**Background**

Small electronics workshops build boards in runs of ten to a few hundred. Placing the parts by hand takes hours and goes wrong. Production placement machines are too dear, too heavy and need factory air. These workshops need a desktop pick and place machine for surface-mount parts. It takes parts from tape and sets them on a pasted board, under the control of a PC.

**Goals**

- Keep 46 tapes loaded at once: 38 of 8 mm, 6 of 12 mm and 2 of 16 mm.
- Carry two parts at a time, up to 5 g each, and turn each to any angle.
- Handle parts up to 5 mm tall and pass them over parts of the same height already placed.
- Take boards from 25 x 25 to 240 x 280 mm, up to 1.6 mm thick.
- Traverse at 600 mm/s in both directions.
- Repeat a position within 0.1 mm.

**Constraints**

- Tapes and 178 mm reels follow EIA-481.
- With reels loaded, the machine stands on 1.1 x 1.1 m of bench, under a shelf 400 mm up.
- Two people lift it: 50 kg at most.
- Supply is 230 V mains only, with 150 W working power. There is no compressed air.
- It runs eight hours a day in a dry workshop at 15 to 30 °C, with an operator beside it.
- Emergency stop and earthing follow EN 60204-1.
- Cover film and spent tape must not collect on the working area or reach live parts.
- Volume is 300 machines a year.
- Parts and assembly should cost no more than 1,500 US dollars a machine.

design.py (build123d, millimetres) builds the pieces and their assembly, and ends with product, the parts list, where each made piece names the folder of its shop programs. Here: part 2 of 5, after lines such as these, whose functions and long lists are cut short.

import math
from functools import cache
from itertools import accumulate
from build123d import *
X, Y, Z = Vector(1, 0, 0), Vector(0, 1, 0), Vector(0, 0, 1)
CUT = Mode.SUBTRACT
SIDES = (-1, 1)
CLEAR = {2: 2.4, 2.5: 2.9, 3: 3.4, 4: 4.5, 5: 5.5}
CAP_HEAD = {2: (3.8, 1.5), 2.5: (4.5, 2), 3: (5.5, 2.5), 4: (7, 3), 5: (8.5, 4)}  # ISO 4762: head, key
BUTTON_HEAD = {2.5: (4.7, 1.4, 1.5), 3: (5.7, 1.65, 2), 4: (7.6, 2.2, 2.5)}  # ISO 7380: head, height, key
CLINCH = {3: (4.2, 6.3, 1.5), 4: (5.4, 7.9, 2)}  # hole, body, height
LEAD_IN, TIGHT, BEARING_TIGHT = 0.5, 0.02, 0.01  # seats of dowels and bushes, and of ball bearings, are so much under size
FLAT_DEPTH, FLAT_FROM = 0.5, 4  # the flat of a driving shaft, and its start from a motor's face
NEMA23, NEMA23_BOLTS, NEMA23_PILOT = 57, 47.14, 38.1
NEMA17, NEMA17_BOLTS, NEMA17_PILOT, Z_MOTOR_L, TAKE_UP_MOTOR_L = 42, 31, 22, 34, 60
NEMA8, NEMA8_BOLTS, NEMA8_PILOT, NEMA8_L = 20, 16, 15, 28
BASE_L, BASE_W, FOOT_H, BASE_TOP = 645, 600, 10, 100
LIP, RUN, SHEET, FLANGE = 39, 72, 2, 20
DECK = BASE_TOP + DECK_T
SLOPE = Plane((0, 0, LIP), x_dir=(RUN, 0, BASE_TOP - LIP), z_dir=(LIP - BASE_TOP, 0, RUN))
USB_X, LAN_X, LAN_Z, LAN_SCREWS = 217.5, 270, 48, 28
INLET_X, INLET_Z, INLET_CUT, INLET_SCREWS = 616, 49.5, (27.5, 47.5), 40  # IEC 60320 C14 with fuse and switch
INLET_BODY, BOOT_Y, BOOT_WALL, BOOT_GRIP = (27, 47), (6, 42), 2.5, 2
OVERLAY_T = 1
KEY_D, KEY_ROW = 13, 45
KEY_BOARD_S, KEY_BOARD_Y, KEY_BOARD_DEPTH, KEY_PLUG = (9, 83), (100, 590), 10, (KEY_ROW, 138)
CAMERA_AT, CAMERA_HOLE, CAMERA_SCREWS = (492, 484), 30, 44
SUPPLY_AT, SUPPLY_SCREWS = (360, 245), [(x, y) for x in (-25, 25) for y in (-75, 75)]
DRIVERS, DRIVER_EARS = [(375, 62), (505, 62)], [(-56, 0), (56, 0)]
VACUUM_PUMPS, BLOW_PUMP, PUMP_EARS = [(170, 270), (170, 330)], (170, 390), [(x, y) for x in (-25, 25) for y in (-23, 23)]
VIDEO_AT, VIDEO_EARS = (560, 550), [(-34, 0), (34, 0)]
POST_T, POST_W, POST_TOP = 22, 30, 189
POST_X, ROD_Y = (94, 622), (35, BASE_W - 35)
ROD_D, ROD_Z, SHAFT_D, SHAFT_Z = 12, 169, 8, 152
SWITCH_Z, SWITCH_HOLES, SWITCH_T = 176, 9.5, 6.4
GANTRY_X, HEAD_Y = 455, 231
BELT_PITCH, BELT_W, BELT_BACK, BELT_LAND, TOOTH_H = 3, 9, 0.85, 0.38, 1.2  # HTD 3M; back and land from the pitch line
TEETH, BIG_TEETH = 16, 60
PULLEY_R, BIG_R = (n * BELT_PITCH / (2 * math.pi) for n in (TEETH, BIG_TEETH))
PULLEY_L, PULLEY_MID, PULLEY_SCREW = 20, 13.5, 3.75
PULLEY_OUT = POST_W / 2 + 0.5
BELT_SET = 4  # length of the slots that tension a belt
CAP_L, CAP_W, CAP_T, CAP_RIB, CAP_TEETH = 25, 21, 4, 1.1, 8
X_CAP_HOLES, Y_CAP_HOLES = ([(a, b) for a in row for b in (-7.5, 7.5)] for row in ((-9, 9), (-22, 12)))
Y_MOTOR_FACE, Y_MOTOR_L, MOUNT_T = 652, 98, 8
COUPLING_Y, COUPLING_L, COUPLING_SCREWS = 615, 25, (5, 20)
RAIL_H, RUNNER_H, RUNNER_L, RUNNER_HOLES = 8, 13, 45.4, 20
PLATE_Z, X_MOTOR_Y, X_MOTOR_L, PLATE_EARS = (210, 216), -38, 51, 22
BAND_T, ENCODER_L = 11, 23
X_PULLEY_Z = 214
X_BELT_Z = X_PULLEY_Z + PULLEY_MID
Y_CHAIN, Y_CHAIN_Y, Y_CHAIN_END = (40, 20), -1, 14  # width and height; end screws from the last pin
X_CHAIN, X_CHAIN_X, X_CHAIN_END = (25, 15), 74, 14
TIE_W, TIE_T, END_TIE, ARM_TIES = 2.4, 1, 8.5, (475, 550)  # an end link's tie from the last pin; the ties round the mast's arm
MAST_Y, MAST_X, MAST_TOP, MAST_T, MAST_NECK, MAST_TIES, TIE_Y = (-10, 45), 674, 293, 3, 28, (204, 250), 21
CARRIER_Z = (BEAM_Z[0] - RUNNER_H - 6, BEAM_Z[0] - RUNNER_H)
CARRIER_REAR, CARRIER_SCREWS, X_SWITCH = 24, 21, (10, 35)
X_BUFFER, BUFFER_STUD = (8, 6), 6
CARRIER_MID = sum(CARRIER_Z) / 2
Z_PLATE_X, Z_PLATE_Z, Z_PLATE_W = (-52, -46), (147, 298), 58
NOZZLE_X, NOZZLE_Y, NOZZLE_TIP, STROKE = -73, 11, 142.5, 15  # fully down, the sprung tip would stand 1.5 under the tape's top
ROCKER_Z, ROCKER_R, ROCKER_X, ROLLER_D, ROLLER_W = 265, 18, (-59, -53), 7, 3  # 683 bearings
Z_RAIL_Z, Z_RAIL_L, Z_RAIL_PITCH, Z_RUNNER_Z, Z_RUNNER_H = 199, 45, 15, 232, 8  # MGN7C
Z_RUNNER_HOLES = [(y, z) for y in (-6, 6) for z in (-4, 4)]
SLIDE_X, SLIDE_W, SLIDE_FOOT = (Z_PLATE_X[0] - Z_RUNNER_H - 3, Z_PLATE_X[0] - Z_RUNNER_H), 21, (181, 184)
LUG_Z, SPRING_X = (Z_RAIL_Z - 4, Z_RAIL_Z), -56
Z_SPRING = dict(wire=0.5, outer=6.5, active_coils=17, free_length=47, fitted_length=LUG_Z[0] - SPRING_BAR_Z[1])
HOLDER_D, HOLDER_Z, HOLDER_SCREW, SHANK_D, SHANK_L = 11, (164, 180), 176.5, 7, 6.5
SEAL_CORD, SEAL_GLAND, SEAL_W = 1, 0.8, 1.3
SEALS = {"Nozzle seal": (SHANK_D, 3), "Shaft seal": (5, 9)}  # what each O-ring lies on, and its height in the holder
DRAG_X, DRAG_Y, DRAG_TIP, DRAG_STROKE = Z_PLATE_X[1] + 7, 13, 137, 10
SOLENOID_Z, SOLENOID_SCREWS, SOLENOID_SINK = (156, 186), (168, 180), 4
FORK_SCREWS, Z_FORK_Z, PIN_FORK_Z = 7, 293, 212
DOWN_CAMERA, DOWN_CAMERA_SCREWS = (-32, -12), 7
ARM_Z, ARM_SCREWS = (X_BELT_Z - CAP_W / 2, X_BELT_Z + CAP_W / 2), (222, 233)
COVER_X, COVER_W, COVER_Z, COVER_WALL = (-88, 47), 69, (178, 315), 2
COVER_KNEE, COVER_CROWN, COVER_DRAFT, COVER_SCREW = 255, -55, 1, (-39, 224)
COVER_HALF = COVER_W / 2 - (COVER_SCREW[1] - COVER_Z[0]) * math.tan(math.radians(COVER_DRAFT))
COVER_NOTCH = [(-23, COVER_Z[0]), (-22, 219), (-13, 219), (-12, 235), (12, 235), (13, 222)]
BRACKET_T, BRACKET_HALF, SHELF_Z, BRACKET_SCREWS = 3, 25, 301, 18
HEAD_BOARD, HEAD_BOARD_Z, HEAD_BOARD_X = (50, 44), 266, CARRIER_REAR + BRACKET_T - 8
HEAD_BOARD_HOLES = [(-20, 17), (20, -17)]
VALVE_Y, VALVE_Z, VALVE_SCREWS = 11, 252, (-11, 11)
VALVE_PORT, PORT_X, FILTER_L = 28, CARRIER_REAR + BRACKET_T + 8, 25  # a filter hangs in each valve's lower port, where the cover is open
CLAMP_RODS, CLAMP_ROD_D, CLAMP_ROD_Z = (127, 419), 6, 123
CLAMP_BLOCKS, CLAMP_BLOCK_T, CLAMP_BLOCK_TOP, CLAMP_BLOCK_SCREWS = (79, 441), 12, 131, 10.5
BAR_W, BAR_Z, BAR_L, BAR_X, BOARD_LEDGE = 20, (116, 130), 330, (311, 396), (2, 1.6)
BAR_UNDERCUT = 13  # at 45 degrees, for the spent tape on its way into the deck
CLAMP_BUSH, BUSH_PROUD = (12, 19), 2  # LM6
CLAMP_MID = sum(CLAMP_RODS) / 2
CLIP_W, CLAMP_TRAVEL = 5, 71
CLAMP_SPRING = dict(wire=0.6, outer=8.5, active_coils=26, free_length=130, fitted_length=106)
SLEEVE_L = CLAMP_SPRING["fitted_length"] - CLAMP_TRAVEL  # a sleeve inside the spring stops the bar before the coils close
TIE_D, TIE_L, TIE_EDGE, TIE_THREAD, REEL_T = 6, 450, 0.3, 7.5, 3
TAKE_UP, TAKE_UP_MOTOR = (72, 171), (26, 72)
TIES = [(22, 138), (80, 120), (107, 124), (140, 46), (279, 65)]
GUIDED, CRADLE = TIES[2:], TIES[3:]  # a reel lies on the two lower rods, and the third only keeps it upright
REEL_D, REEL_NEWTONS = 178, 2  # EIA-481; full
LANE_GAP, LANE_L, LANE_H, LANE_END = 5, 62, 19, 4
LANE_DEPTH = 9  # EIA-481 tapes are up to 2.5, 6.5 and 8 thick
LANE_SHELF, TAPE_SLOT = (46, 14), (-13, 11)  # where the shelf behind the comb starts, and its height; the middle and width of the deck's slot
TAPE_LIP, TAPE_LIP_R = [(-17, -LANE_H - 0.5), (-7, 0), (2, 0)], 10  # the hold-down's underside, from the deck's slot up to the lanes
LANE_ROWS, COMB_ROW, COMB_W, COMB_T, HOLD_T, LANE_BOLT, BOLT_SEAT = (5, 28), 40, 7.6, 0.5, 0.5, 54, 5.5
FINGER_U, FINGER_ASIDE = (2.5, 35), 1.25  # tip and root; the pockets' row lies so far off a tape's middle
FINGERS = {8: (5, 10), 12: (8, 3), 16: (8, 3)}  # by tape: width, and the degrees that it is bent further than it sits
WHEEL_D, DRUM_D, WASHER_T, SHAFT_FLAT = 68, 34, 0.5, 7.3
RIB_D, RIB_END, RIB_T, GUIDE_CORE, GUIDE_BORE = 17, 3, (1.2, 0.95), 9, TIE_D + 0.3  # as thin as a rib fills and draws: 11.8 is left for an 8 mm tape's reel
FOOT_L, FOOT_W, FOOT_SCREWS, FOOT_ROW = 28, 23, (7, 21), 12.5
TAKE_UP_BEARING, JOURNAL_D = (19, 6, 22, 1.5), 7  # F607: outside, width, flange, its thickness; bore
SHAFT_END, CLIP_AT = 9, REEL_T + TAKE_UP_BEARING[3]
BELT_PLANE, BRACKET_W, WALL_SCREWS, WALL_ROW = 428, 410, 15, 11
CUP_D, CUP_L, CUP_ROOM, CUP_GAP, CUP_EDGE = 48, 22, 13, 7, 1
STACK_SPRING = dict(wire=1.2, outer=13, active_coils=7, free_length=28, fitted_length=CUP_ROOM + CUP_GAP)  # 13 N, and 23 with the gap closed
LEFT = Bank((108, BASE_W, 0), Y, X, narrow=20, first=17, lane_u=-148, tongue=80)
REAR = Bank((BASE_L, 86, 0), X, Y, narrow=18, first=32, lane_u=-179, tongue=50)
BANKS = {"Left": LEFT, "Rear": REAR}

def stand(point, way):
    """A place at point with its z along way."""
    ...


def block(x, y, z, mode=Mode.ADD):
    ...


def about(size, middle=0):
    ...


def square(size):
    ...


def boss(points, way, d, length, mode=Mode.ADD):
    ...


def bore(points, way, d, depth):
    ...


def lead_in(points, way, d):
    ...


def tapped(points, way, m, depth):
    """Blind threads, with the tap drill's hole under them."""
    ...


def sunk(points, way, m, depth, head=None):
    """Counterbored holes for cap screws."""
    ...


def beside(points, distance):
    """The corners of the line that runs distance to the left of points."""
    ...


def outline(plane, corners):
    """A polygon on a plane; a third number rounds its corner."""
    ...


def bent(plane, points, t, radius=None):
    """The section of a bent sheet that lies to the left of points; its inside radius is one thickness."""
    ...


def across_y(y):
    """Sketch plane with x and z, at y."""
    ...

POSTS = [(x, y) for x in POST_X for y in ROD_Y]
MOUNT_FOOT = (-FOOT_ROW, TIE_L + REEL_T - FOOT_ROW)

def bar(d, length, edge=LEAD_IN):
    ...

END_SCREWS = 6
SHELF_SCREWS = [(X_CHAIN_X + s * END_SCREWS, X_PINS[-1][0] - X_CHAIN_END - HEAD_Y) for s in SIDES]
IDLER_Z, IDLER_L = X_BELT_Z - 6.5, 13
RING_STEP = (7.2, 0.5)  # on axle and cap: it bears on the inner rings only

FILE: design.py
@cache
def make_z_slide():
    with BuildPart() as slide:
        block(SLIDE_X, about(SLIDE_W), (SLIDE_FOOT[0], ROCKER_Z - ROLLER_D / 2))
        block((NOZZLE_X - SLIDE_W / 2, SLIDE_X[0]), about(SLIDE_W), SLIDE_FOOT)
        block((SLIDE_X[1], Z_PLATE_X[0] - 1), about(SLIDE_W), LUG_Z)
        bore([(SLIDE_X[0], y, Z_RUNNER_Z + z) for y, z in Z_RUNNER_HOLES], X, CLEAR[2], 3)
        bore([(NOZZLE_X, 0, SLIDE_FOOT[0])], Z, NEMA8_PILOT + 0.1, 3)
        bore([(NOZZLE_X + a, b, SLIDE_FOOT[0]) for a, b in square(NEMA8_BOLTS)], Z, CLEAR[2], 3)
        bore([(SPRING_X, 0, LUG_Z[0])], Z, CLEAR[3], 4)
    return slide.part


@cache
def make_rocker():
    """z along the motor's shaft, from the rear face; the flag points along x."""
    with BuildPart() as rocker:
        with BuildSketch():
            SlotCenterToCenter(2 * ROCKER_R, 7, rotation=90)
            Circle(8)
        extrude(amount=6)
        block((0, 25), about(5), (4, 6))
        bore([(0, 0, 0)], Z, 5, 6)
        bore([(0, s * ROCKER_R, 0) for s in SIDES], Z, 3, 6)
        bore([(0, 0, 3)], -X, 3, 9)
    return rocker.part


@cache
def make_nozzle_holder():
    with BuildPart() as holder:
        length = HOLDER_Z[1] - HOLDER_Z[0]
        boss([(0, 0, 0)], Z, HOLDER_D, length)
        chamfer(holder.edges().filter_by(GeomType.CIRCLE), LEAD_IN)
        bore([(0, 0, 0)], Z, SHANK_D + TIGHT, SHANK_L + 0.5)  # takes the shank of a 500-series nozzle
        lead_in([(0, 0, 0)], Z, SHANK_D + TIGHT)
        for d, z in SEALS.values():  # one O-ring grips the nozzle, the other shuts off the set screw
            bore([(0, 0, z - SEAL_W / 2)], Z, d + 2 * SEAL_GLAND, SEAL_W)
        bore([(0, 0, 0)], Z, 5, length)
        bore([(0, 0, HOLDER_SCREW - HOLDER_Z[0])], -X, 3, HOLDER_D)
    return holder.part


DRAG_L, DRAG_THREAD = 14, 5
DRAG_PROFILE = [(0.4, 0), (0.6, 1), (0.6, 3), (2.5, 6), (2.5, DRAG_L)]


@cache
def make_drag_pin():
    """The tip enters the tape's 1.5 mm sprocket holes."""
    with BuildPart() as pin:
        revolve(outline(Plane.XZ, [(0, 0), *DRAG_PROFILE, (0, DRAG_L)]), Axis.Z)
        tapped([(0, 0, DRAG_L)], -Z, 3, DRAG_THREAD)
    return pin.part


BELT_FACE = -PULLEY_R - BELT_BACK
ARM_HALF = COVER_HALF - COVER_WALL - 0.1


@cache
def make_belt_arm():
    """Joins the head to the X belt and carries the cover."""
    with BuildPart() as arm:
        side = [(Z_PLATE_X[1], ARM_HALF), (-33, ARM_HALF), (-33, CAP_L / 2, 6.5), (BELT_FACE, CAP_L / 2)]
        extrude(outline(Plane.XY.offset(ARM_Z[0]), side + [(c[0], -c[1], *c[2:]) for c in side[::-1]]), CAP_W, dir=Z)
        tapped([(Z_PLATE_X[1], 0, z) for z in ARM_SCREWS], X, 3, 7)
        tapped([(BELT_FACE, a, X_BELT_Z + b) for a, b in X_CAP_HOLES], -X, 2.5, 7)
        for s in SIDES:
            block((Z_PLATE_X[1], 0), (s * 24, s * COVER_W), (COVER_SCREW[1] + 5, ARM_Z[1]), CUT)  # clears the cover's draft
            tapped([(COVER_SCREW[0], s * ARM_HALF, COVER_SCREW[1])], -s * Y, 3, 7)
    return arm.part


VALVE_HOLES = [(s * VALVE_Y, VALVE_Z + z) for s in SIDES for z in VALVE_SCREWS]


@cache
def make_chain_bracket():
    with BuildPart() as bracket:
        path = [(CARRIER_REAR + BRACKET_T, CARRIER_Z[0] - 3), (CARRIER_REAR + BRACKET_T, SHELF_Z - BRACKET_T), (X_CHAIN_X + 13, SHELF_Z - BRACKET_T)]
        extrude(bent(across_y(-BRACKET_HALF), path, BRACKET_T), 2 * BRACKET_HALF, dir=Y)
        for s in SIDES:  # clears the cover's crown
            block((CARRIER_REAR, 100), (s * 20, s * BRACKET_HALF), (SHELF_Z - 12, SHELF_Z), CUT)
        block((X_CHAIN_X - 25, 100), (-BRACKET_HALF, 2), (SHELF_Z - BRACKET_T, SHELF_Z), CUT)
        face = lambda spots: [(CARRIER_REAR, y, z) for y, z in spots]
        bore(face([(s * BRACKET_SCREWS, CARRIER_MID) for s in SIDES]), X, CLEAR[3], BRACKET_T)
        bore(face([(-y, HEAD_BOARD_Z + z) for y, z in HEAD_BOARD_HOLES]), X, CLINCH[3][0], BRACKET_T)
        bore(face(VALVE_HOLES), X, 2.5, BRACKET_T)
        bore([(*p, SHELF_Z) for p in SHELF_SCREWS], -Z, 3, BRACKET_T)
    return bracket.part


@cache
def cover_body(wall):
    """The cover's outside, or with a wall the room inside it: an arch cut off by the front's profile."""
    lean, (low, top) = math.tan(math.radians(COVER_DRAFT)), COVER_Z
    foot = COVER_W / 2 - wall + 10 * lean
    radius = (foot - (top - wall - low + 10) * lean) / (1 / math.cos(math.atan(lean)) - lean)
    front = [(COVER_X[0] - 10 * lean, low - 10), (COVER_X[0] + (COVER_KNEE - low) * lean, COVER_KNEE), (2 * COVER_CROWN - COVER_X[0], 2 * top - COVER_KNEE)]
    a, b, c = beside(front, -wall)
    with BuildPart() as body:
        with BuildSketch(Plane.YZ.offset(COVER_X[0] - 10)):
            with BuildLine():
                shoulder = (radius * math.cos(math.atan(lean)), top - wall - radius + radius * math.sin(math.atan(lean)))
                Polyline(shoulder, (foot, low - 10), (-foot, low - 10), (-shoulder[0], shoulder[1]))
                ThreePointArc((-shoulder[0], shoulder[1]), (0, top - wall), shoulder)
            make_face()
        extrude(amount=COVER_X[1] - COVER_X[0] + 20, dir=X)
        extrude(outline(across_y(-COVER_W), [(a.X, a.Y - 1), (b.X, b.Y, 50 - wall), (c.X, c.Y), (-120, c.Y), (-120, a.Y - 1)]), 2 * COVER_W, dir=Y, mode=CUT)
        rim = body.edges().filter_by(lambda e: e.center().X < COVER_CROWN + 5 and e.center().Z > low and abs(e.position_at(0).Y) + abs(e.position_at(1).Y) > 20 and not (e.geom_type == GeomType.LINE and abs(e.tangent_at(0).Y) > 0.9))
        fillet(rim, 3.5 - wall)
    return body.part


@cache
def cover_opening():
    """What is open below and behind the cover, with the notch for beam and belt."""
    rear = [(COVER_X[1], COVER_NOTCH[-1][1]), (COVER_X[1] - 2, COVER_Z[1] + 30), (90, COVER_Z[1] + 30), (90, COVER_Z[0] - 30), (-130, COVER_Z[0] - 30), (-130, COVER_Z[0])]
    with BuildPart() as opening:
        extrude(outline(across_y(-COVER_W), [COVER_NOTCH[0], *[(*c, 2) for c in COVER_NOTCH[1:]], *rear]), 2 * COVER_W, dir=Y)
    return opening.part


@cache
def cover_moulding():
    with BuildPart() as cover:
        add(cover_body(0))
        add(cover_body(COVER_WALL), mode=CUT)
        add(cover_opening(), mode=CUT)
    return cover.part


@cache
def make_head_cover():
    with BuildPart() as cover:
        add(cover_moulding())
        bore([(COVER_SCREW[0], -COVER_W, COVER_SCREW[1])], Y, CLEAR[3], 2 * COVER_W)
    return cover.part


def coil(sizes):
    with BuildPart() as spring:
        boss([(0, 0, 0)], Z, sizes["outer"], sizes["fitted_length"])
        bore([(0, 0, 0)], Z, sizes["outer"] - 2 * sizes["wire"], sizes["fitted_length"])
    return spring.part


@cache
def make_z_spring():
    return coil(Z_SPRING)


# ---------------------------------------------------------------- board clamp
@cache
def make_clamp_block():
    with BuildPart() as part:
        side = [(15, DECK), (15, DECK + 6), (6, DECK + 6), (6, CLAMP_BLOCK_TOP)]
        extrude(outline(Plane.YZ.offset(-CLAMP_BLOCK_T / 2), side + [(-y, z) for y, z in side[::-1]]), CLAMP_BLOCK_T, dir=X)
        bore([(-CLAMP_BLOCK_T / 2, 0, CLAMP_ROD_Z)], X, CLAMP_ROD_D, CLAMP_BLOCK_T)
        bore([(0, 0, CLAMP_ROD_Z)], Z, 3, 10)
        sunk([(0, s * CLAMP_BLOCK_SCREWS, DECK + 6) for s in SIDES], -Z, 3, 6)
    return part.part


CLAMP_ROD_L = CLAMP_BLOCKS[1] - CLAMP_BLOCKS[0] + CLAMP_BLOCK_T


@cache
def make_clamp_rod():
    return bar(CLAMP_ROD_D, CLAMP_ROD_L)


BAR_BORES = [(-BAR_W / 2, y - CLAMP_MID, CLAMP_ROD_Z) for y in CLAMP_RODS]


def board_bar(hole):
    """The board's edge lies on the ledge at +x."""
    with BuildPart() as part:
        end = [(BAR_L / 2 - BAR_UNDERCUT, BAR_Z[0]), (BAR_L / 2, BAR_Z[0] + BAR_UNDERCUT), (BAR_L / 2, BAR_Z[1])]
        extrude(outline(Plane.YZ.offset(-BAR_W / 2), end + [(-y, z) for y, z in end[::-1]]), BAR_W, dir=X)
        block((BAR_W / 2 - BOARD_LEDGE[0], BAR_W / 2), about(BAR_L), (BAR_Z[1] - BOARD_LEDGE[1], BAR_Z[1]), CUT)
        bore(BAR_BORES, X, hole, BAR_W)
    return part.part


@cache
def make_sprung_bar():
    """It runs on two ball bushes, so a push at one end doesn't cock it."""
    with BuildPart() as part:
        add(board_bar(CLAMP_ROD_D + 0.4))
        bore(BAR_BORES, X, CLAMP_BUSH[0] - TIGHT, CLAMP_BUSH[1] - BUSH_PROUD)
        lead_in(BAR_BORES, X, CLAMP_BUSH[0] - TIGHT)
    return part.part


@cache
def make_board_bar():
    """The rear one, which is set to the board's length and screwed fast."""
    with BuildPart() as part:
        add(board_bar(CLAMP_ROD_D + 0.15))
        bore([(0, y, z) for _, y, z in BAR_BORES], Z, 3, 10)
    return part.part


@cache
def make_clamp_spring():
    return coil(CLAMP_SPRING)


# ---------------------------------------------------------------- tape banks
def lane_block(bank):
    with BuildPart() as part:
        span, floor = [bank.hand * w for w in bank.span], LANE_H - LANE_DEPTH
        block((0, LANE_L), span, (0, LANE_H))
        block((COMB_ROW - 4, LANE_L), span, (LANE_SHELF[1], LANE_H), CUT)
        block((COMB_ROW - 4, LANE_SHELF[0]), span, (floor, LANE_H), CUT)
        block((COMB_ROW - 4, LANE_L), (bank.hand * bank.ribs[bank.narrow], span[1]), (floor, LANE_H), CUT)  # thick tapes come in level
        with BuildSketch(Plane.XY.offset(floor)):
            for tape in set(bank.tapes):
                with Locations(*[(COMB_ROW / 2, w) for w in bank.middles(tape)]):
                    Rectangle(COMB_ROW, tape + 0.4)
        extrude(amount=LANE_DEPTH, mode=CUT)
        tapped([(u, bank.hand * w, LANE_H) for u in LANE_ROWS for w in bank.ribs], -Z, 2.5, 5.5)
        tapped([(COMB_ROW, bank.hand * w, floor) for w in bank.comb_screws], -Z, 2.5, 5.5)
        sunk([(LANE_BOLT, bank.hand * w, LANE_H) for w in bank.bolts], -Z, 4, LANE_H, head=LANE_H - BOLT_SEAT)
    return part.part


def hold_down(bank):
    """Covers the tapes' edges; each lane has a window for nozzle and drag pin, and a slot wider than its tape, where the film peels. Its end slopes into the deck's slot and leads the tape down."""
    with BuildPart() as part:
        with BuildSketch():
            with Locations((17, bank.hand * sum(bank.span) / 2)):
                RectangleRounded(32, bank.span[1] - bank.span[0], 1)
            for tape in set(bank.tapes):
                for u, length, width, radius in ((14, 19, tape - 1.2, 0.5), (28, 4, tape + 0.5, 0.25)):
                    with Locations(*[(u, w) for w in bank.middles(tape)]):
                        RectangleRounded(length, width, radius, mode=CUT)
            with Locations(*[(u, bank.hand * w) for u in LANE_ROWS for w in bank.ribs]):
                Circle(CLEAR[2.5] / 2, mode=CUT)
        extrude(amount=HOLD_T)
        low, high = sorted(bank.hand * w for w in (bank.ribs[0] + 2, bank.ribs[-1] - 2))
        extrude(bent(across_y(low), TAPE_LIP, HOLD_T, radius=TAPE_LIP_R), high - low, dir=Y)
    return part.part


def lane_comb(bank):
    """Beside the holes that the drag pin enters, a finger presses each tape against the hold-down's front bar with about 5 N, or 4 N on a thin 12 mm tape, which brakes it against the film's pull."""
    with BuildPart() as part:
        block(about(COMB_W, COMB_ROW), [bank.hand * w for w in bank.span], (0, COMB_T))
        path = [(FINGER_U[0], LANE_DEPTH - COMB_T), (FINGER_U[1], 0), (COMB_ROW, 0)]
        for tape, (width, _) in FINGERS.items():
            extrude([bent(across_y(w + FINGER_ASIDE - width / 2), path, COMB_T, radius=2).face() for w in bank.middles(tape)], width, dir=Y)
        bore([(COMB_ROW, bank.hand * w, 0) for w in bank.comb_screws], Z, CLEAR[2.5], COMB_T)
    return part.part


REEL_OUTLINE = [(0, 140), (48, 187, 25), (150, 187, 42), (200, 147, 6), (196.5, 115, 5), (207.5, 115, 5), (210.5, 138.5, 2.5), (287, 77, 26), (287, 35, 27), (123, 35, 45), (63, 85), (63, DECK)]
REEL_WINDOWS = [((137, 142), (136.5, 100), (152, 60), (190, 111), (3, 3, 9)), ((164, 52), (209, 52.5), (256, 69), (203, 104), (3, 3, 9))]  # an arc, the far corner, radii


def reel_plate(bank):
    """The face toward +w lies on y = 0; the foot is bent away from it."""
    with BuildPart() as plate:
        side, foot = -bank.hand, (-bank.tongue, FOOT_L - bank.tongue)
        extrude(outline(Plane.XZ, [(foot[0], DECK), (foot[0], 136, 2), *REEL_OUTLINE]), REEL_T, dir=Y * side)
        for a, b, c, d, radii in REEL_WINDOWS:
            with BuildSketch(Plane.XZ) as window:
                with BuildLine():
                    ThreePointArc(a, b, c)
                    Polyline(c, d, a)
                make_face()
                for corner, radius in zip((a, c, d), radii):
                    fillet(window.vertices().sort_by_distance(corner)[0], radius)
            extrude(amount=REEL_T, both=True, mode=CUT)
        block(foot, about(2 * REEL_T), (DECK, DECK + 3 * REEL_T), CUT)
        block((foot[1], foot[1] + REEL_T), about(2 * REEL_T), (DECK, DECK + 3 * REEL_T), CUT)  # bend relief
        path = [(side * FOOT_W, DECK), (0, DECK), (0, DECK + 3 * REEL_T)]
        extrude(bent(Plane.YZ.offset(foot[0]), path[::-side], REEL_T), FOOT_L, dir=X)
        bore([(foot[0] + u, -side * MOUNT_FOOT[0], DECK) for u in FOOT_SCREWS], Z, CLEAR[4], REEL_T)
        bore([(u, 0, z) for u, z in TIES], Y * side, CLEAR[3], REEL_T)
        bore([(TAKE_UP[0], 0, TAKE_UP[1])], Y * side, TAKE_UP_BEARING[0] - BEARING_TIGHT, REEL_T)
    return plate.part


@cache
def make_left_lane_block():
    return lane_block(LEFT)


@cache
def make_rear_lane_block():
    return lane_block(REAR)


@cache
def make_left_hold_down():
    return hold_down(LEFT)


@cache
def make_rear_hold_down():
    return hold_down(REAR)


@cache
def make_left_lane_comb():
    return lane_comb(LEFT)


@cache
def make_rear_lane_comb():
    return lane_comb(REAR)


@cache
def make_left_reel_plate():
    return reel_plate(LEFT)


@cache
def make_rear_reel_plate():
    return reel_plate(REAR)


@cache
def make_tie_rod():
    with BuildPart() as rod:
        add(bar(TIE_D, TIE_L, TIE_EDGE))
        tapped([(0, 0, 0)], Z, 3, TIE_THREAD)
        tapped([(0, 0, TIE_L)], -Z, 3, TIE_THREAD)
    return rod.part


NARROW_GUIDE = ([RIB_END, RIB_END + 8 + LANE_GAP], 2 * (8 + LANE_GAP))
WIDE_RIBS = [RIB_END + w - LEFT.ribs[LEFT.narrow] for w in LEFT.ribs[LEFT.narrow:]]
WIDE_GUIDE = (WIDE_RIBS, WIDE_RIBS[-1] + RIB_END)


def ribbed(ribs, length):
    """A sleeve with a rib between each two reels; it is loose on its tie rod, and a ring holds each end of the row."""
    inner, outer, middle = GUIDE_BORE / 2, GUIDE_CORE / 2, length / 2
    mouth = inner + 0.01 * middle  # the core pins' draft
    root, tip = (t / 2 for t in RIB_T)
    side = [c for z in ribs for c in ((outer, z - root, 0.2), (RIB_D / 2, z - tip, 0.3), (RIB_D / 2, z + tip, 0.3), (outer, z + root, 0.2))]
    with BuildPart() as part:
        revolve(outline(Plane.XZ, [(mouth, 0), (outer, 0), *side, (outer, length), (mouth, length), (inner, middle + 2.5), (inner, middle - 2.5)]), Axis.Z)
    return part.part


@cache
def make_narrow_guide():
    return ribbed(*NARROW_GUIDE)


@cache
def make_wide_guide():
    return ribbed(*WIDE_GUIDE)


def reel_thrusts():
    """What a reel's weight puts on each of the two rods that it lies on, as a share of it along u and z."""
    inner, outer = map(Vector, CRADLE)
    half = (outer - inner) / 2
    centre = inner + half + Z.cross(half).normalized() * math.sqrt(((REEL_D + GUIDE_CORE) / 2) ** 2 - half.length ** 2)
    a, b = inner - centre, outer - centre
    return a * (b.X / a.cross(b).Z), b * (-a.X / a.cross(b).Z)


TAKE_UP_L = TIE_L + 2 * SHAFT_END
JOURNAL_L = SHAFT_END - CLIP_AT + TAKE_UP_BEARING[1]
GROOVE, CLIP_T = (6, 0.75), 0.7  # DIN 6799


@cache
def make_take_up_shaft():
    with BuildPart() as shaft:
        add(bar(JOURNAL_D, TAKE_UP_L))
        boss([(0, 0, JOURNAL_L)], Z, SHAFT_D, TAKE_UP_L - 2 * JOURNAL_L)
        with BuildSketch(Plane.XY.offset(SHAFT_END - CLIP_AT - GROOVE[1]), Plane.XY.offset(TAKE_UP_L - SHAFT_END + CLIP_AT)):
            Circle(SHAFT_D)
            Circle(GROOVE[0] / 2, mode=CUT)
        extrude(amount=GROOVE[1], mode=CUT)
        block((SHAFT_FLAT - SHAFT_D / 2, SHAFT_D), about(SHAFT_D), (0, TAKE_UP_L), CUT)  # drives the friction washers
    return shaft.part


WHEEL_PARTING = 4


def film_wheel(tape):
    """A dished disc with a drum for the cover film, whose end is pulled into the slit."""
    length, r, drum, web = tape + LANE_GAP - WASHER_T, WHEEL_D / 2, DRUM_D / 2, WHEEL_PARTING + 2
    lean = 0.015 * (length - web)
    section = [(4.15, 0), (6.3, 0), (6.4, WHEEL_PARTING, 0.6), (r - 1.9, WHEEL_PARTING, 0.6), (r - 1.8, 0), (r - 0.2, 0, 0.6), (r, WHEEL_PARTING), (r, WHEEL_PARTING + 0.8), (r - 2.5, web), (drum, web, 0.5), (drum - lean, length - 0.3),
               (drum - 1.5 + lean, length - 0.3), (drum - 1.5, web, 0.5), (6.4, web, 0.6), (6.4 - lean, length), (4.1 + lean, length), (4.1, WHEEL_PARTING)]
    with BuildPart() as wheel:
        revolve(outline(Plane.XZ, section), Axis.Z)
        side = [(1.2, WHEEL_PARTING + 0.5), (0.6, WHEEL_PARTING - 0.3, 1), (0.55, 1)]  # it flares into the disc
        rib = extrude(outline(Plane.YZ.offset(5.5), side + [(-c[0], *c[1:]) for c in side[::-1]]), r - 6.8, dir=X, mode=Mode.PRIVATE)
        with PolarLocations(0, 6, start_angle=30):
            add(rib)
        bore([(r - 7, 0, 0)], Z, 3.5, length)
        extrude(outline(Plane.XY, [(r - 7, -0.6), (r - 2, -0.6), (r + 1, -2), (r + 1, 2), (r - 2, 0.6), (r - 7, 0.6)]), length, dir=Z, mode=CUT)
    return wheel.part


@cache
def make_film_wheel_8():
    return film_wheel(8)


@cache
def make_film_wheel_12():
    return film_wheel(12)


@cache
def make_film_wheel_16():
    return film_wheel(16)


@cache
def make_friction_washer():
    with BuildPart() as washer:
        with BuildSketch():
            Circle(8)
            Circle(SHAFT_D / 2 + 0.1, mode=CUT)
        extrude(amount=WASHER_T)
        block((SHAFT_FLAT - SHAFT_D / 2 + 0.1, 5), about(SHAFT_D), (0, WASHER_T))  # bears on the shaft's flat
    return washer.part


CUP_SCREW = CUP_L - 4.5


@cache
def make_tension_cup():
    """Holds the spring that loads the stack; slid along the shaft, it sets the wheels' slip."""
    with BuildPart() as cup:
        boss([(0, 0, 0)], Z, CUP_D, CUP_L)
        chamfer(cup.edges().filter_by(GeomType.CIRCLE), CUP_EDGE)
        bore([(0, 0, 0)], Z, STACK_SPRING["outer"] + 1, CUP_ROOM)
        bore([(0, 0, 0)], Z, SHAFT_D, CUP_L)
        bore([(0, 0, CUP_SCREW)], X, 4, 16)
        bore([(16, 0, CUP_SCREW)], X, CLEAR[4], CUP_D)
    return cup.part


@cache
def make_stack_spring():
    return coil(STACK_SPRING)


@cache
def make_motor_bracket():
    """z along the motor's shaft, y outward from the wall."""
    with BuildPart() as bracket:
        extrude(bent(Plane.YZ.offset(-22), [(0, 22), (0, 0), (TAKE_UP_MOTOR[0] + 22, 0)], 2), 44, dir=X)
        bore([(0, TAKE_UP_MOTOR[0], 0)], Z, NEMA17_PILOT + 0.3, 2)
        bore([(a, TAKE_UP_MOTOR[0] + b, 0) for a, b in square(NEMA17_BOLTS)], Z, CLEAR[3], 2)
        with BuildSketch(Plane.XZ):  # it slides down the wall to tension the belt
            with Locations(*[(s * WALL_SCREWS, WALL_ROW) for s in SIDES]):
                SlotCenterToCenter(BELT_SET, CLEAR[4])
        extrude(amount=2, dir=Y, mode=CUT)
    return bracket.part


# ---------------------------------------------------------------- standard parts
ORIGIN = [(0, 0, 0)]
SERRATED, TERMINAL_T = {3: 0.4, 4: 0.5}, 0.8  # DIN 6798 washers bite through paint and anodising; drawn pressed flat


def shank(m, length):
    boss(ORIGIN, -Z, m, length)


def socket(z, across, depth):
    corners = [tuple(Vector(across / math.sqrt(3), 0).rotate(Axis.Z, 60 * k))[:2] for k in range(6)]
    extrude(outline(Plane.XY.offset(z), corners), depth, dir=-Z, mode=CUT)


@cache
def cap_screw(m, length):
    with BuildPart() as screw:
        boss(ORIGIN, Z, CAP_HEAD[m][0], m)
        shank(m, length)
        socket(m, CAP_HEAD[m][1], 0.55 * m)
    return screw.part


def dome(d, height):
    revolve(outline(Plane.XZ, [(0, 0), (d / 2, 0), (d / 2, 0.2 * height), (0.42 * d, 0.62 * height), (0.26 * d, height), (0, height)]), Axis.Z)


@cache
def button_screw(m, length):
    with BuildPart() as screw:
        dome(*BUTTON_HEAD[m][:2])
        shank(m, length)
        socket(BUTTON_HEAD[m][1], BUTTON_HEAD[m][2], 0.35 * m)
    return screw.part


@cache
def pan_screw(length):
    with BuildPart() as screw:
        revolve(outline(Plane.XZ, [(0, 0), (2.8, 0), (2.8, 2.4, 1.3), (0, 2.4)]), Axis.Z)
        shank(3, length)
        block(about(3), about(0.7), (1, 2.4), CUT)
        block(about(0.7), about(3), (1, 2.4), CUT)
    return screw.part


@cache
def countersunk_screw(length):
    with BuildPart() as screw:
        revolve(outline(Plane.XZ, [(0, 0), (3.36, 0), (1.5, -1.86), (1.5, -length), (0, -length)]), Axis.Z)
        socket(0, 2, 1.2)
    return screw.part


@cache
def set_screw(m, length):
    with BuildPart() as screw:
        shank(m, length)
        socket(0, m / 2, 1.5)
    return screw.part


@cache
def tube(outer, inner, length, start=0):
    with BuildPart() as part:
        boss([(0, 0, start)], Z, outer, length)
        bore([(0, 0, start)], Z, inner, length)
    return part.part


@cache
def clinch_nut(m):
    hole, body, height = CLINCH[m]
    with BuildPart() as nut:
        boss(ORIGIN, Z, body, height)
        boss(ORIGIN, -Z, hole, 0.9)
        bore([(0, 0, -0.9)], Z, m, height + 0.9)
    return nut.part


@cache
def nut():
    with BuildPart() as part:
        with BuildSketch():
            RegularPolygon(3.5, 6, major_radius=False)
            Circle(2, mode=CUT)
        extrude(amount=3.2)
    return part.part


@cache
def push_on_ring():
    """Its six teeth lean away from what it holds, and bite into the rod."""
    with BuildPart() as ring:
        revolve(outline(Plane.XZ, [(5.5, 0), (5.5, 0.3), (4.3, 0.3), (TIE_D / 2, 1.3), (TIE_D / 2, 0.9), (4.2, 0)]), Axis.Z)
        with PolarLocations(0, 3):
            Box(8.4, 0.6, 4, mode=CUT)
    return ring.part


@cache
def dowel(d, length):
    return bar(d, length, 0.3)

@cache
def spring_sleeve():
    """It springs open on the rod; drawn with its free bore."""
    with BuildPart() as sleeve:
        add(tube(7, CLAMP_ROD_D - 0.2, SLEEVE_L))
        block((0, 4), about(0.8), (0, SLEEVE_L), CUT)
    return sleeve.part


@cache
def e_clip():
    with BuildPart() as clip:
        add(tube(12, GROOVE[0], CLIP_T))
        block((0, 8), about(5.2), (0, CLIP_T), CUT)
    return clip.part


@cache
def o_ring(inner, cord):
    with BuildPart() as ring:
        Torus((inner + cord) / 2, cord / 2)
    return ring.part


@cache
def flanged_ring(d, width, flange, t, inside):
    with BuildPart() as ring:
        boss(ORIGIN, Z, d, width)
        boss(ORIGIN, Z, flange, t)
        bore(ORIGIN, Z, inside, width)
        bore(ORIGIN, Z, d - 2.5, 0.4)
    return ring.part


@cache
def grommet(hole, wall, rim, inner):
    with BuildPart() as part:
        r = hole / 2
        revolve(outline(Plane.XZ, [(inner / 2, 1.5), (r + rim, 1.5, 1), (r + rim, 0), (r, 0), (r, -wall), (r + 0.8, -wall), (r, -wall - 1.2), (inner / 2, -wall - 1.2)]), Axis.Z)
    return part.part


@cache
def rubber_foot():
    with BuildPart() as foot:
        revolve(outline(Plane.XZ, [(2.25, 0), (12, 0), (10, -FOOT_H, 1.5), (4.5, -FOOT_H), (4.5, -4), (2.25, -4)]), Axis.Z)
    return foot.part


@cache
def ring_terminal():
    with BuildPart() as part:
        add(tube(8, 4.3, TERMINAL_T))
        block((3, 9), about(3.5), (0, TERMINAL_T))
        boss([(8, 0, 2.2)], X, 4.4, 9)
    return part.part


@cache
def spring_clip():
    """A band clip; squeezing its ears frees it to slide along the rod."""
    with BuildPart() as clip:
        add(tube(CLAMP_ROD_D + 1.6, CLAMP_ROD_D, CLIP_W))
        for s in SIDES:
            block((2.6, 7.5), (s * 1.6, s * 2.4), (0, CLIP_W))
    return clip.part


@cache
def shaft_collar():
    with BuildPart() as collar:
        add(tube(16, SHAFT_D, 8))
        bore([(0, 0, 4)], X, 4, 9)
    return collar.part


@cache
def coupling():
    with BuildPart() as part:
        add(tube(20, SHAFT_D, COUPLING_L))
        for z in (9.5, 14.5):
            add(tube(21, 16, 1, z), mode=CUT)
        for way in (X, Y):
            bore([(0, 0, z) for z in COUPLING_SCREWS], way, 4, 10)
    return part.part


def toothed(teeth, z, width):
    r = teeth * BELT_PITCH / (2 * math.pi) - BELT_LAND
    turn = lambda radius, k: (radius * math.cos(2 * math.pi * k / teeth), radius * math.sin(2 * math.pi * k / teeth))
    extrude(outline(Plane.XY.offset(z), [turn(*p) for k in range(teeth) for p in ((r, k - 0.17), (r, k + 0.17), (r - TOOTH_H, k + 0.3), (r - TOOTH_H, k + 0.7))]), width, dir=Z)
    boss([(0, 0, z - 1), (0, 0, z + width)], Z, 2 * r + 5, 1)


@cache
def pulley(teeth, hub, hole, screws=1):
    with BuildPart() as part:
        boss(ORIGIN, Z, 10.5, 0.5)
        boss([(0, 0, 0.5)], Z, hub, 6.5)
        toothed(teeth, 8, 11)
        bore(ORIGIN, Z, hole, PULLEY_L)
        for way in (X, Y)[:screws]:
            bore([(0, 0, PULLEY_SCREW)], way, 4, hub)
    return part.part


@cache
def idler():
    with BuildPart() as part:
        toothed(TEETH, 1, IDLER_L - 2)
        bore(ORIGIN, Z, RING_STEP[0] + 0.4, IDLER_L)
    return part.part


@cache
def open_belt(span, grip):
    """Round pulleys at x = 0 and span; its ends butt at x = grip, in the run at +y. It is drawn closed, without the teeth in the pulleys' grooves."""
    land, slack, first = PULLEY_R - BELT_LAND, 0.3, 8 + (grip + BELT_PITCH / 2 - 8) % BELT_PITCH
    teeth = [first + BELT_PITCH * k for k in range(int((span - 8 - first) // BELT_PITCH) + 1)]
    run = lambda y, way: [(x + way * dx, y - way * dy) for x in teeth[::way] for dx, dy in ((-1, 0), (-0.5, TOOTH_H), (0.5, TOOTH_H), (1, 0))]
    with BuildPart() as belt:
        with BuildSketch(Plane.XY.offset(-BELT_W / 2)):
            with Locations((span / 2, -slack)):
                SlotCenterToCenter(span, 2 * (PULLEY_R + BELT_BACK + slack))
            with BuildLine():
                low = -land - 2 * slack
                Polyline((0, land), *run(land, 1), (span, land))
                ThreePointArc((span, land), (span + land + 2 * slack, -slack), (span, low))
                Polyline((span, low), *run(low, -1), (0, low))
                ThreePointArc((0, low), (-land - 2 * slack, -slack), (0, land))
            make_face(mode=CUT)
        extrude(amount=BELT_W)
    return belt.part


TAKE_UP_REACH = Vector(TAKE_UP) - Vector(TAKE_UP_MOTOR)


@cache
def take_up_belt():
    """From the motor's pulley at the origin to the shaft's on x. Teeth left out."""
    span = TAKE_UP_REACH.length
    sin = (BIG_R - PULLEY_R) / span
    cos = math.sqrt(1 - sin * sin)
    with BuildPart() as belt:
        with BuildSketch(Plane.XY.offset(-BELT_W / 2)):
            for grow, mode in ((BELT_BACK, Mode.ADD), (-BELT_LAND, CUT)):
                a, b = PULLEY_R + grow, BIG_R + grow
                with BuildLine():
                    small = ThreePointArc((-a * sin, a * cos), (-a, 0), (-a * sin, -a * cos))
                    big = ThreePointArc((span - b * sin, -b * cos), (span + b, 0), (span - b * sin, b * cos))
                    Line(small @ 1, big @ 0)
                    Line(big @ 1, small @ 0)
                make_face(mode=mode)
        extrude(amount=BELT_W)
    return belt.part


END_PIN = 4


@cache
def chain(pins, size, wall):
    """An energy chain along its pins, in x and y; the links are drawn as one."""
    (width, height), pins = size, [Vector(p) for p in pins]
    band = lambda h: outline(Plane.XY, [(p.X, p.Y) for p in beside(pins, h / 2) + beside(pins, -h / 2)[::-1]])
    ways = [(b - a).normalized() for a, b in zip(pins, pins[1:])]
    joints = [Location(p, (0, 0, math.degrees(math.atan2((a + b).Y, (a + b).X)))) for p, a, b in zip(pins[1:], ways, ways[1:])]
    with BuildPart() as part:
        extrude(band(height), width / 2, both=True)
        extrude(band(height - 2 * wall), width / 2 - wall, both=True, mode=CUT)
        with Locations(*joints):
            with Locations((0, height / 2, 0)):
                Box(6, 3 * wall, width - 2 * wall, mode=CUT)  # between the cross bars
            with Locations((0, -height / 2, 0)):
                Box(0.8, 3 * wall, width - 2 * wall, mode=CUT)
        with BuildSketch() as marks:  # a link's round cheek and its pin
            SlotArc(CenterArc((0, 0), height / 2 - 1.2, 110, 140), 0.7)
            Circle(height / 6)
            Circle(height / 6 - 0.8, mode=CUT)
        for s in SIDES:
            extrude([Pos(0, 0, s * width / 2) * at * f for at in joints for f in marks.faces()], 0.6, dir=-s * Z, mode=CUT)
        bore([p - Z * width for p in (pins[0] + ways[0] * END_PIN, pins[-1] - ways[-1] * END_PIN)], Z, END_PIN, 2 * width)
    return part.part


@cache
def chain_end(size, wall, screw):
    """The end link: x runs on from the last pin, its floor lies at -z."""
    width, height = size
    with BuildPart() as end:
        extrude(outline(across_y(-width / 2), [(0, -height / 2), (screw + 4, -height / 2), (screw + 4, 2, 2), (9, 2), (5, height / 2), (0, height / 2)]), width, dir=Y)
        block((0, 40), about(width - 2 * wall), (2 - height / 2, height), CUT)
        for s in SIDES:  # ears, whose pins snap into the first link
            extrude(outline(across_y(s * width / 2), [(-2 * END_PIN, -5, 3), (3, -5), (3, 5), (-2 * END_PIN, 5, 3)]), 1, dir=s * Y)
            boss([(-END_PIN, s * width / 2, 0)], -s * Y, END_PIN, 0.8)
        bore([(screw, s * END_SCREWS, -height / 2) for s in SIDES], Z, CLEAR[3], 2)
        block(about(TIE_W + 0.4, END_TIE), about(width), (-height / 2, TIE_T - height / 2), CUT)  # for the tie that takes the cables' pull
    return end.part


@cache
def cable_tie():
    with BuildPart() as tie:
        y = (MAST_Y[0], TIE_Y + 0.5)
        ring = lambda g: outline(Plane.XY.offset(-1.2), [(-MAST_T - g, y[0] - g, g + 0.1), (16 + g, y[0] - g, g + 5), (16 + g, y[1] + g, g + 5), (-MAST_T - g, y[1] + g, g + 0.1)])
        extrude(ring(1), 2.4, dir=Z)
        extrude(ring(0), 2.4, dir=Z, mode=CUT)
        block((16.5, 20), (-4, 0.5), about(4))
    return tie.part


def drawn_tie(corners, head, way):
    """A cable tie drawn tight round corners in y and z, with its head at a point of them."""
    with BuildPart() as tie:
        plane = Plane.YZ.offset(-TIE_W / 2)
        extrude(outline(plane, [(p.X, p.Y, TIE_T) for p in beside([corners[-1], *corners, corners[0]], -TIE_T)[1:-1]]), TIE_W, dir=X)
        block(about(4), about(4.5, head[0]), (head[1] + way * TIE_T / 2, head[1] + way * 4))
        extrude(outline(plane, corners), TIE_W, dir=X, mode=CUT)
    return tie.part


@cache
def end_tie(size):
    """Round an end link and its cables."""
    half, low, top = size[0] / 2, TIE_T - size[1] / 2, size[1] / 2 - 0.5
    return drawn_tie([(-half, low), (half, low), (half, top), (-half, top)], (0, top), 1)


@cache
def arm_tie():
    """Holds the Y chain's fixed links on the mast's arm."""
    (near, far), low, top = about(Y_CHAIN[0], Y_CHAIN_Y), MAST_TOP - MAST_T, MAST_TOP + Y_CHAIN[1]
    lip = far + 1 + 2 * MAST_T
    return drawn_tie([(near, MAST_TOP), (0, low), (lip, low), (lip, MAST_TOP + 12), (far, top), (near, top)], (5, low), -1)


@cache
def x_buffer():
    with BuildPart() as part:
        revolve(outline(Plane.XZ, [(0, 0), (X_BUFFER[0] / 2, 0), (X_BUFFER[0] / 2, X_BUFFER[1], 0.6), (0, X_BUFFER[1])]), Axis.Z)
        shank(3, BUFFER_STUD)
    return part.part


# ---------------------------------------------------------------- motors and guides
def nema23_section(z, length):
    with Locations(Plane.XY.offset(z)):
        block(about(NEMA23), about(NEMA23), (0, length))
    extrude([outline(Plane.XY.offset(z), [(a * 18.8, b * 18.8, 3), (a * 30, b * 18.8), (a * 30, b * 30), (a * 18.8, b * 30)]).face() for a in SIDES for b in SIDES], length, dir=Z, mode=CUT)


@cache
def nema23(length):
    with BuildPart() as motor:
        nema23_section(-length, length - 5)
        with BuildSketch(Plane.XY.offset(-5)):
            RectangleRounded(NEMA23, NEMA23, 3)
        extrude(amount=5)
        boss(ORIGIN, Z, NEMA23_PILOT, 1.6)
        bore([(*p, 0) for p in square(NEMA23_BOLTS)], -Z, 5.1, 5)
        bore([(0, 0, 1.6)], -Z, SHAFT_D + 0.2, 21.6)
    return motor.part


@cache
def motor_band():
    with BuildPart() as band:
        nema23_section(-BAND_T, BAND_T)
    return band.part


@cache
def encoder():
    """The cables enter the box at +x from above."""
    with BuildPart() as part:
        nema23_section(-ENCODER_L, ENCODER_L)
        boss([(0, 0, -ENCODER_L)], -Z, 46, 4)
        with Locations(*[stand((*p, -ENCODER_L), -Z) for p in ((-25.4, 13), (13, 25.4), (25.4, -13), (-13, -25.4))]):  # the cap's screws
            add(button_screw(2.5, 5))
        extrude(outline(across_y(-15), [(NEMA23 / 2, 12), (38, 12, 2), (38, -16), (NEMA23 / 2, -21)]), 30, dir=Y)
    return part.part


@cache
def motor_shaft(d, out, inside, hole=0):
    """A solid one has a flat at +x."""
    with BuildPart() as shaft:
        boss([(0, 0, -inside)], Z, d, inside + out)
        if hole:
            bore([(0, 0, -inside)], Z, hole, inside + out)
        else:
            block((d / 2 - FLAT_DEPTH, d), about(d), (FLAT_FROM, out), CUT)
    return shaft.part


@cache
def small_stepper(size, length, bolts, pilot, m, deep, room):
    with BuildPart() as motor:
        block(about(size), about(size), (-length, 0))
        chamfer(motor.edges().filter_by(Axis.Z), size / 16)
        boss(ORIGIN, Z, pilot, 1.5)
        bore([(*p, 0) for p in square(bolts)], -Z, m, deep)
        bore([(0, 0, 1.5)], -Z, 5.2, room + 1.5)
    return motor.part


@cache
def air_joint():
    with BuildPart() as part:
        boss(ORIGIN, Z, 9, 11)
        boss([(0, 0, 11)], Z, 3, 5)  # barb for 4 x 2.5 tube
        bore(ORIGIN, Z, 5.2, 6)
        bore(ORIGIN, Z, 1.8, 16)
    return part.part


def rail_section(width, height, length, play):
    w, n = width / 2 + play, 0.42 * width + play
    side = [(w, -play), (w, 0.45 * height), (n, 0.58 * height), (n, 0.68 * height), (w, 0.8 * height), (w, height + play)]
    return outline(Plane.YZ.offset(-length / 2), side + [(-y, z) for y, z in side[::-1]])


@cache
def rail(width, height, length, pitch, holes, screw):
    with BuildPart() as part:
        extrude(rail_section(width, height, length, 0), length, dir=X)
        spots = [(pitch * (k - (holes - 1) / 2), 0, height) for k in range(holes)]
        bore(spots, -Z, screw[0], height)
        bore(spots, -Z, *screw[1:])
    return part.part


@cache
def runner(width, height, size, gap, holes, m, deep):
    with BuildPart() as part:
        block(about(size[0]), about(size[1]), (gap, size[2]))
        extrude(rail_section(width, height, size[0], 0.1), size[0], dir=X, mode=CUT)
        bore([(a * holes[0] / 2, b * holes[1] / 2, size[2]) for a in SIDES for b in SIDES], -Z, m, deep)
    return part.part


SEAL_T = 2


@cache
def runner_seal():
    """Both end seals, with the strips between them."""
    with BuildPart() as seal:
        block(about(RUNNER_L), about(26), (2, RUNNER_H - 0.5))
        block(about(RUNNER_L - 2 * SEAL_T), about(26), (3, RUNNER_H), CUT)
        extrude(rail_section(12, RAIL_H, RUNNER_L, 0.1), RUNNER_L, dir=X, mode=CUT)
    return seal.part


# ---------------------------------------------------------------- electric and air parts
@cache
def switch_case():
    """Screws along z, the lever at +y."""
    with BuildPart() as case:
        block(about(19.8), (-2.9, 7.3), about(SWITCH_T))
        for x in (-8, 0, 8):
            block(about(0.5, x), (-9, -2.9), about(3.2))
        bore([(x, 0, -SWITCH_T / 2) for x in about(SWITCH_HOLES)], Z, 2.35, SWITCH_T)
    return case.part


ROLLER_OUT, LEVER_ROOT = 16.8, (-8, 7.3)


@cache
def switch_lever():
    with BuildPart() as lever:
        extrude(outline(Plane.XY.offset(-1.8), [(-9, 7.3), (-8, 7.3), (7.5, 12.2), (7.5, 12.6), (-9, 7.6)]), 3.6, dir=Z)
        boss([(6.5, ROLLER_OUT - 2.4, -1.5)], Z, 4.8, 3)
    return lever.part


@cache
def fork_sensor(slot, middle):
    """z off the plate, the fork toward -x."""
    with BuildPart() as fork:
        block(about(5), about(20), (0, 2))
        block((-6, 2.5), about(6), (0, middle + slot / 2 + 2))
        block((-6, -1.5), about(6), about(slot, middle), CUT)
        bore([(0, s * FORK_SCREWS, 0) for s in SIDES], Z, CLEAR[2], 2)
    return fork.part


@cache
def solenoid():
    with BuildPart() as frame:
        block(about(14), about(16), SOLENOID_Z)
        bore([(0, 0, SOLENOID_Z[0])], Z, 3.2, 30)
        bore([(0, 0, SOLENOID_Z[0] + 4)], Z, 6.2, 30)
        bore([(-7, 0, z) for z in SOLENOID_SCREWS], X, 3, 3.5)
    return frame.part


@cache
def plunger():
    """Its round tail breaks the pin sensor's beam, however it has turned."""
    with BuildPart() as part:
        boss([(0, 0, DRAG_TIP + DRAG_L - 4)], Z, 3, 40)
        boss([(0, 0, SOLENOID_Z[0] + 4 + DRAG_STROKE)], Z, 6, 40)
        boss([(0, 0, 201)], Z, 9, 1)
    return part.part


@cache
def nozzle(tip, hole):
    """500-series nozzle with its sprung tip drawn as one."""
    top = HOLDER_Z[0] - NOZZLE_TIP
    side = [(hole / 2, 0), (tip / 2, 0), (max(tip / 2, 1.2), 5), (2.3, 5), (2.3, 10), (4.2, 10), (4.2, 14), (7.75, 14), (7.75, 15.5), (4.5, 15.5), (4.5, top), (SHANK_D / 2, top), (SHANK_D / 2, top + SHANK_L), (1.2, top + SHANK_L), (1.2, 7), (hole / 2, 6)]
    with BuildPart() as part:
        revolve(outline(Plane.XZ, side), Axis.Z)
    return part.part


@cache
def down_camera():
    with BuildPart() as camera:
        block(about(22), about(22), (-26, 0))
        boss([(0, 0, -26)], -Z, 14, 9)
        boss([(0, 0, -35)], -Z, 24, 5)
        bore([(0, 0, -40)], Z, 12, 4)
        bore([(0, s * DOWN_CAMERA_SCREWS, 0) for s in SIDES], -Z, 2.5, 5)
    return camera.part


@cache
def up_camera():
    with BuildPart() as camera:
        block(about(34), about(CAMERA_SCREWS + 10), (-3, 0))
        block(about(34), about(34), (-45, 0))
        bore(ORIGIN, -Z, 20, 14)
        bore([(0, y, 0) for y in about(CAMERA_SCREWS)], -Z, CLEAR[3], 3)
    return camera.part


@cache
def valve():
    """z off its bracket, x upward."""
    with BuildPart() as part:
        block(about(40), about(15), (0, 16))
        for s in SIDES:  # push-in ports for 4 mm tube
            boss([(s * VALVE_PORT, 0, 8)], -s * X, 8, 8)
            bore([(s * VALVE_PORT, 0, 8)], -s * X, 4, 7)
        bore([(z, 0, 0) for z in VALVE_SCREWS], Z, CLEAR[2.5], 16)
        bore([(0, 0, 16)], -Z, 5, 5)
    return part.part


@cache
def throttle():
    with BuildPart() as part:
        shank(5, 4)
        boss(ORIGIN, Z, 9, 13)
        boss([(0, 0, 13)], Z, 3, 10)
        boss([(0, 0, 15), (0, 0, 22)], Z, 7, 3)
    return part.part


@cache
def inlet():
    with BuildPart() as part:
        extrude(outline(Plane.XY, [(-14, -29.5, 3), (14, -29.5, 3), (25.5, 0, 4), (14, 29.5, 3), (-14, 29.5, 3), (-25.5, 0, 4)]), 3, dir=Z)
        block(about(INLET_BODY[0]), about(INLET_BODY[1]), (-24, 0))
        extrude(outline(Plane.XY.offset(3), [(-12, -5.5), (12, -5.5), (12, -17), (7.5, -22), (-7.5, -22), (-12, -17)]), 16, dir=-Z, mode=CUT)
        for x, y in ((-7, -11), (7, -11), (0, -15)):
            block(about(2, x), about(4, y), (-32, 0))
        block(about(15), about(11, 14.5), (-3, 3), CUT)
        block(about(22), about(6), (2.4, 3), CUT)  # fuse drawer
        for x in about(INLET_SCREWS):
            bore([(x, 0, 0)], Z, CLEAR[3], 3)
            with Locations((x, 0, 3 - 1.66)):
                Cone(CLEAR[3] / 2, 3.36, 1.66, align=(Align.CENTER, Align.CENTER, Align.MIN), mode=CUT)
    return part.part


@cache
def inlet_boot():
    """Stretched over the inlet's back, it covers the tabs and the switch's links; the three leads leave by its slit. Drawn with its free bore."""
    with BuildPart() as boot:
        block(*[about(size - BOOT_GRIP + 2 * BOOT_WALL) for size in INLET_BODY], (-BOOT_Y[1], -BOOT_Y[0]))
        block(*[about(size - BOOT_GRIP) for size in INLET_BODY], (BOOT_WALL - BOOT_Y[1], 0), CUT)
        block(about(18), about(8, -13), (-BOOT_Y[1], 0), CUT)
    return boot.part


@cache
def inlet_rocker():
    with BuildPart() as part:
        extrude(outline(across_y(9.3), [(-7, -3), (7, -3), (7, 6), (0, 4), (-7, 3.6)]), 10.4, dir=Y)
    return part.part


@cache
def stop_body():
    with BuildPart() as part:
        boss(ORIGIN, Z, 29, 12)
        boss(ORIGIN, -Z, 22, 14)
        bore([(0, 0, 12)], -Z, 18.3, 9)
    return part.part


@cache
def stop_head():
    with BuildPart() as part:
        revolve(outline(Plane.XZ, [(0, 8), (9, 8), (9, 16), (20, 16), (20, 22, 2.5), (10, 23.5), (10, 23), (0, 23)]), Axis.Z)
    return part.part


@cache
def stop_contacts():
    with BuildPart() as part:
        boss([(0, 0, -OVERLAY_T - SHEET)], -Z, 29, 12)
        block(about(34), about(22), (-42, -14))
        bore(ORIGIN, -Z, 22, 14)
    return part.part


@cache
def key():
    with BuildPart() as part:
        block(about(12), about(12), (0, 4))
        boss(ORIGIN, Z, KEY_D, KEY_BOARD_DEPTH + OVERLAY_T + 1)
        chamfer(part.edges().sort_by(Axis.Z)[-1], 0.6)
    return part.part


@cache
def usb_socket():
    with BuildPart() as part:
        block(about(12), (0, 16), (0, 11))
        extrude(outline(Plane.XZ, [(-4.3, 1.6), (4.3, 1.6), (4.3, 8), (2.8, 9.4), (-2.8, 9.4), (-4.3, 8)]), 9, dir=Y, mode=CUT)
        block(about(5.6), (1, 9), about(3.2, 5.5))
    return part.part


@cache
def lan_socket():
    with BuildPart() as part:
        block(about(17.4), (-1, 28), about(14))
        block(about(LAN_SCREWS + 7), (0, 6), about(9))
        extrude(outline(across_y(-1), [(-5.9, -5), (5.9, -5), (5.9, 2), (3.2, 2), (3.2, 5), (-3.2, 5), (-3.2, 2), (-5.9, 2)]), 15, dir=Y, mode=CUT)
        bore([(x, 0, 0) for x in about(LAN_SCREWS)], Y, 3, 6)
    return part.part


@cache
def supply():
    with BuildPart() as part:
        block(about(115), about(215), (0, 30))
        block(about(90), (-107.5, -92), (14, 30), CUT)  # terminal row
        bore([(0, 50, 30)], -Z, 58, 1)
        bore([(*p, 0) for p in SUPPLY_SCREWS], Z, 4, 6)
    return part.part


def boxed(size, ears):
    with BuildPart() as part:
        block(about(size[0] + 18), about(size[1]), (0, 2))
        block(about(size[0]), about(size[1]), (0, size[2]))
        block(about(size[0] - 16), (size[1] / 2, size[1] / 2 + 9), (6, 18))  # plug-in terminals
        bore([(*p, 0) for p in ears], Z, CLEAR[3], 2)
    return part.part


@cache
def driver():
    return boxed((102, 75, 34), DRIVER_EARS)


@cache
def video_module():
    return boxed((58, 40, 16), VIDEO_EARS)


PORT_Y, PORT_Z, PORT_OUT = 9, 30, 45


@cache
def air_filter():
    """A stem for a push-in port at one end, a barb at the other."""
    with BuildPart() as part:
        revolve(outline(Plane.XZ, [(1, -7), (2.02, -7), (2.02, 1), (5, 2), (5, 18), (1.5, 20), (1.5, FILTER_L), (1, FILTER_L)]), Axis.Z)
    return part.part


@cache
def pump():
    with BuildPart() as part:
        block(about(60), about(54), (0, 2))
        block((0, 36), about(36), (2, 44))
        boss([(0, 0, 22)], -X, 32, 52)
        boss([(36, y, PORT_Z) for y in (-PORT_Y, PORT_Y)], X, 4.5, PORT_OUT - 36)
        bore([(*p, 0) for p in PUMP_EARS], Z, CLEAR[3], 2)
    return part.part


# ---------------------------------------------------------------- where each copy stands
GANTRY, HEAD = Pos(GANTRY_X, 0, 0), Pos(GANTRY_X, HEAD_Y, 0)
HERE = [Location()]


def frame(point, x, z):
    return Location(Plane(Vector(point), x_dir=x, z_dir=z))


def driven(points, way, on=Location()):
    """Screws whose heads bear at points and whose shanks run along way."""
    return [on * stand(p, -way) for p in points]


def level(spots, z):
    return [(*p, z) for p in spots]


def across(spots, x):
    return [(x, *p) for p in spots]


def radial(places, r, z):
    """Set screws on the x side of hubs, with their outer face at r."""
    return [p * stand((r, 0, z), X) for p in places]


def locked(places, r, z):
    """The second set screws, a quarter turn on."""
    return radial([p * Rot(0, 0, 90) for p in places], r, z)


def flat_on(points, depth):
    return [Location(SLOPE) * Pos(s, y, -depth) for s, y in points]


def banks(places):
    return [p for bank in BANKS.values() for p in places(bank)]


def wheels(tape):
    return banks(lambda b: [b.axial(TAKE_UP[0], w - RIB_END, TAKE_UP[1]) * Rot(0, 0, 72 * b.hand) for w, t in zip(b.ribs, b.tapes) if t == tape])


INWARD = {ROD_Y[0]: 1, ROD_Y[1]: -1}
Y_PULLEYS = [frame((x, y - INWARD[y] * PULLEY_OUT, SHAFT_Z), Z, -INWARD[y] * Y) for x, y in POSTS]
X_PULLEY = GANTRY * frame((0, X_MOTOR_Y, X_PULLEY_Z), -X, Z)
X_MOTOR, Y_MOTOR = GANTRY * Pos(0, X_MOTOR_Y, PLATE_Z[0]), frame((POST_X[1], Y_MOTOR_FACE, SHAFT_Z), -Z, -Y)
Z_MOTOR = HEAD * frame((Z_PLATE_X[1], 0, ROCKER_Z), Z, -X)
ROCKER = HEAD * frame((ROCKER_X[1], 0, ROCKER_Z), Z, -X)
ROLLERS = [HEAD * stand((ROCKER_X[0] - 0.5, s * ROCKER_R, ROCKER_Z), -X) for s in SIDES]
SLIDES = [HEAD * Pos(0, s * NOZZLE_Y, 0) for s in SIDES]
NOZZLE_MOTORS = [p * frame((NOZZLE_X, 0, SLIDE_FOOT[1]), X, -Z) for p in SLIDES]
HOLDERS = [p * Pos(NOZZLE_X, 0, HOLDER_Z[0]) for p in SLIDES]
Y_SWITCHES = [frame((x, ROD_Y[0] - POST_W / 2 - SWITCH_T / 2, SWITCH_Z), -Z, s * -Y) for x, s in zip(POST_X, (1, -1))]
X_SWITCHES = [HEAD * frame((X_SWITCH[0], s * X_SWITCH[1], CARRIER_Z[0] - SWITCH_T / 2), X, s * Z) for s in SIDES]
BEARINGS = [stand((x, y + s * POST_W / 2, SHAFT_Z), -s * Y) for x, y in POSTS for s in SIDES]
TAKE_UP_MOTORS = banks(lambda b: [b.axial(TAKE_UP_MOTOR[0], BRACKET_W, TAKE_UP_MOTOR[1])])
SMALL_PULLEYS, BIG_PULLEYS = (banks(lambda b: [b.axial(u, BELT_PLANE - PULLEY_MID, z)]) for u, z in (TAKE_UP_MOTOR, TAKE_UP))
TAKE_UP_BEARINGS = banks(lambda b: [b.axial(TAKE_UP[0], w, TAKE_UP[1], way) for w, way in ((-CLIP_AT, 1), (TIE_L + CLIP_AT, -1))])
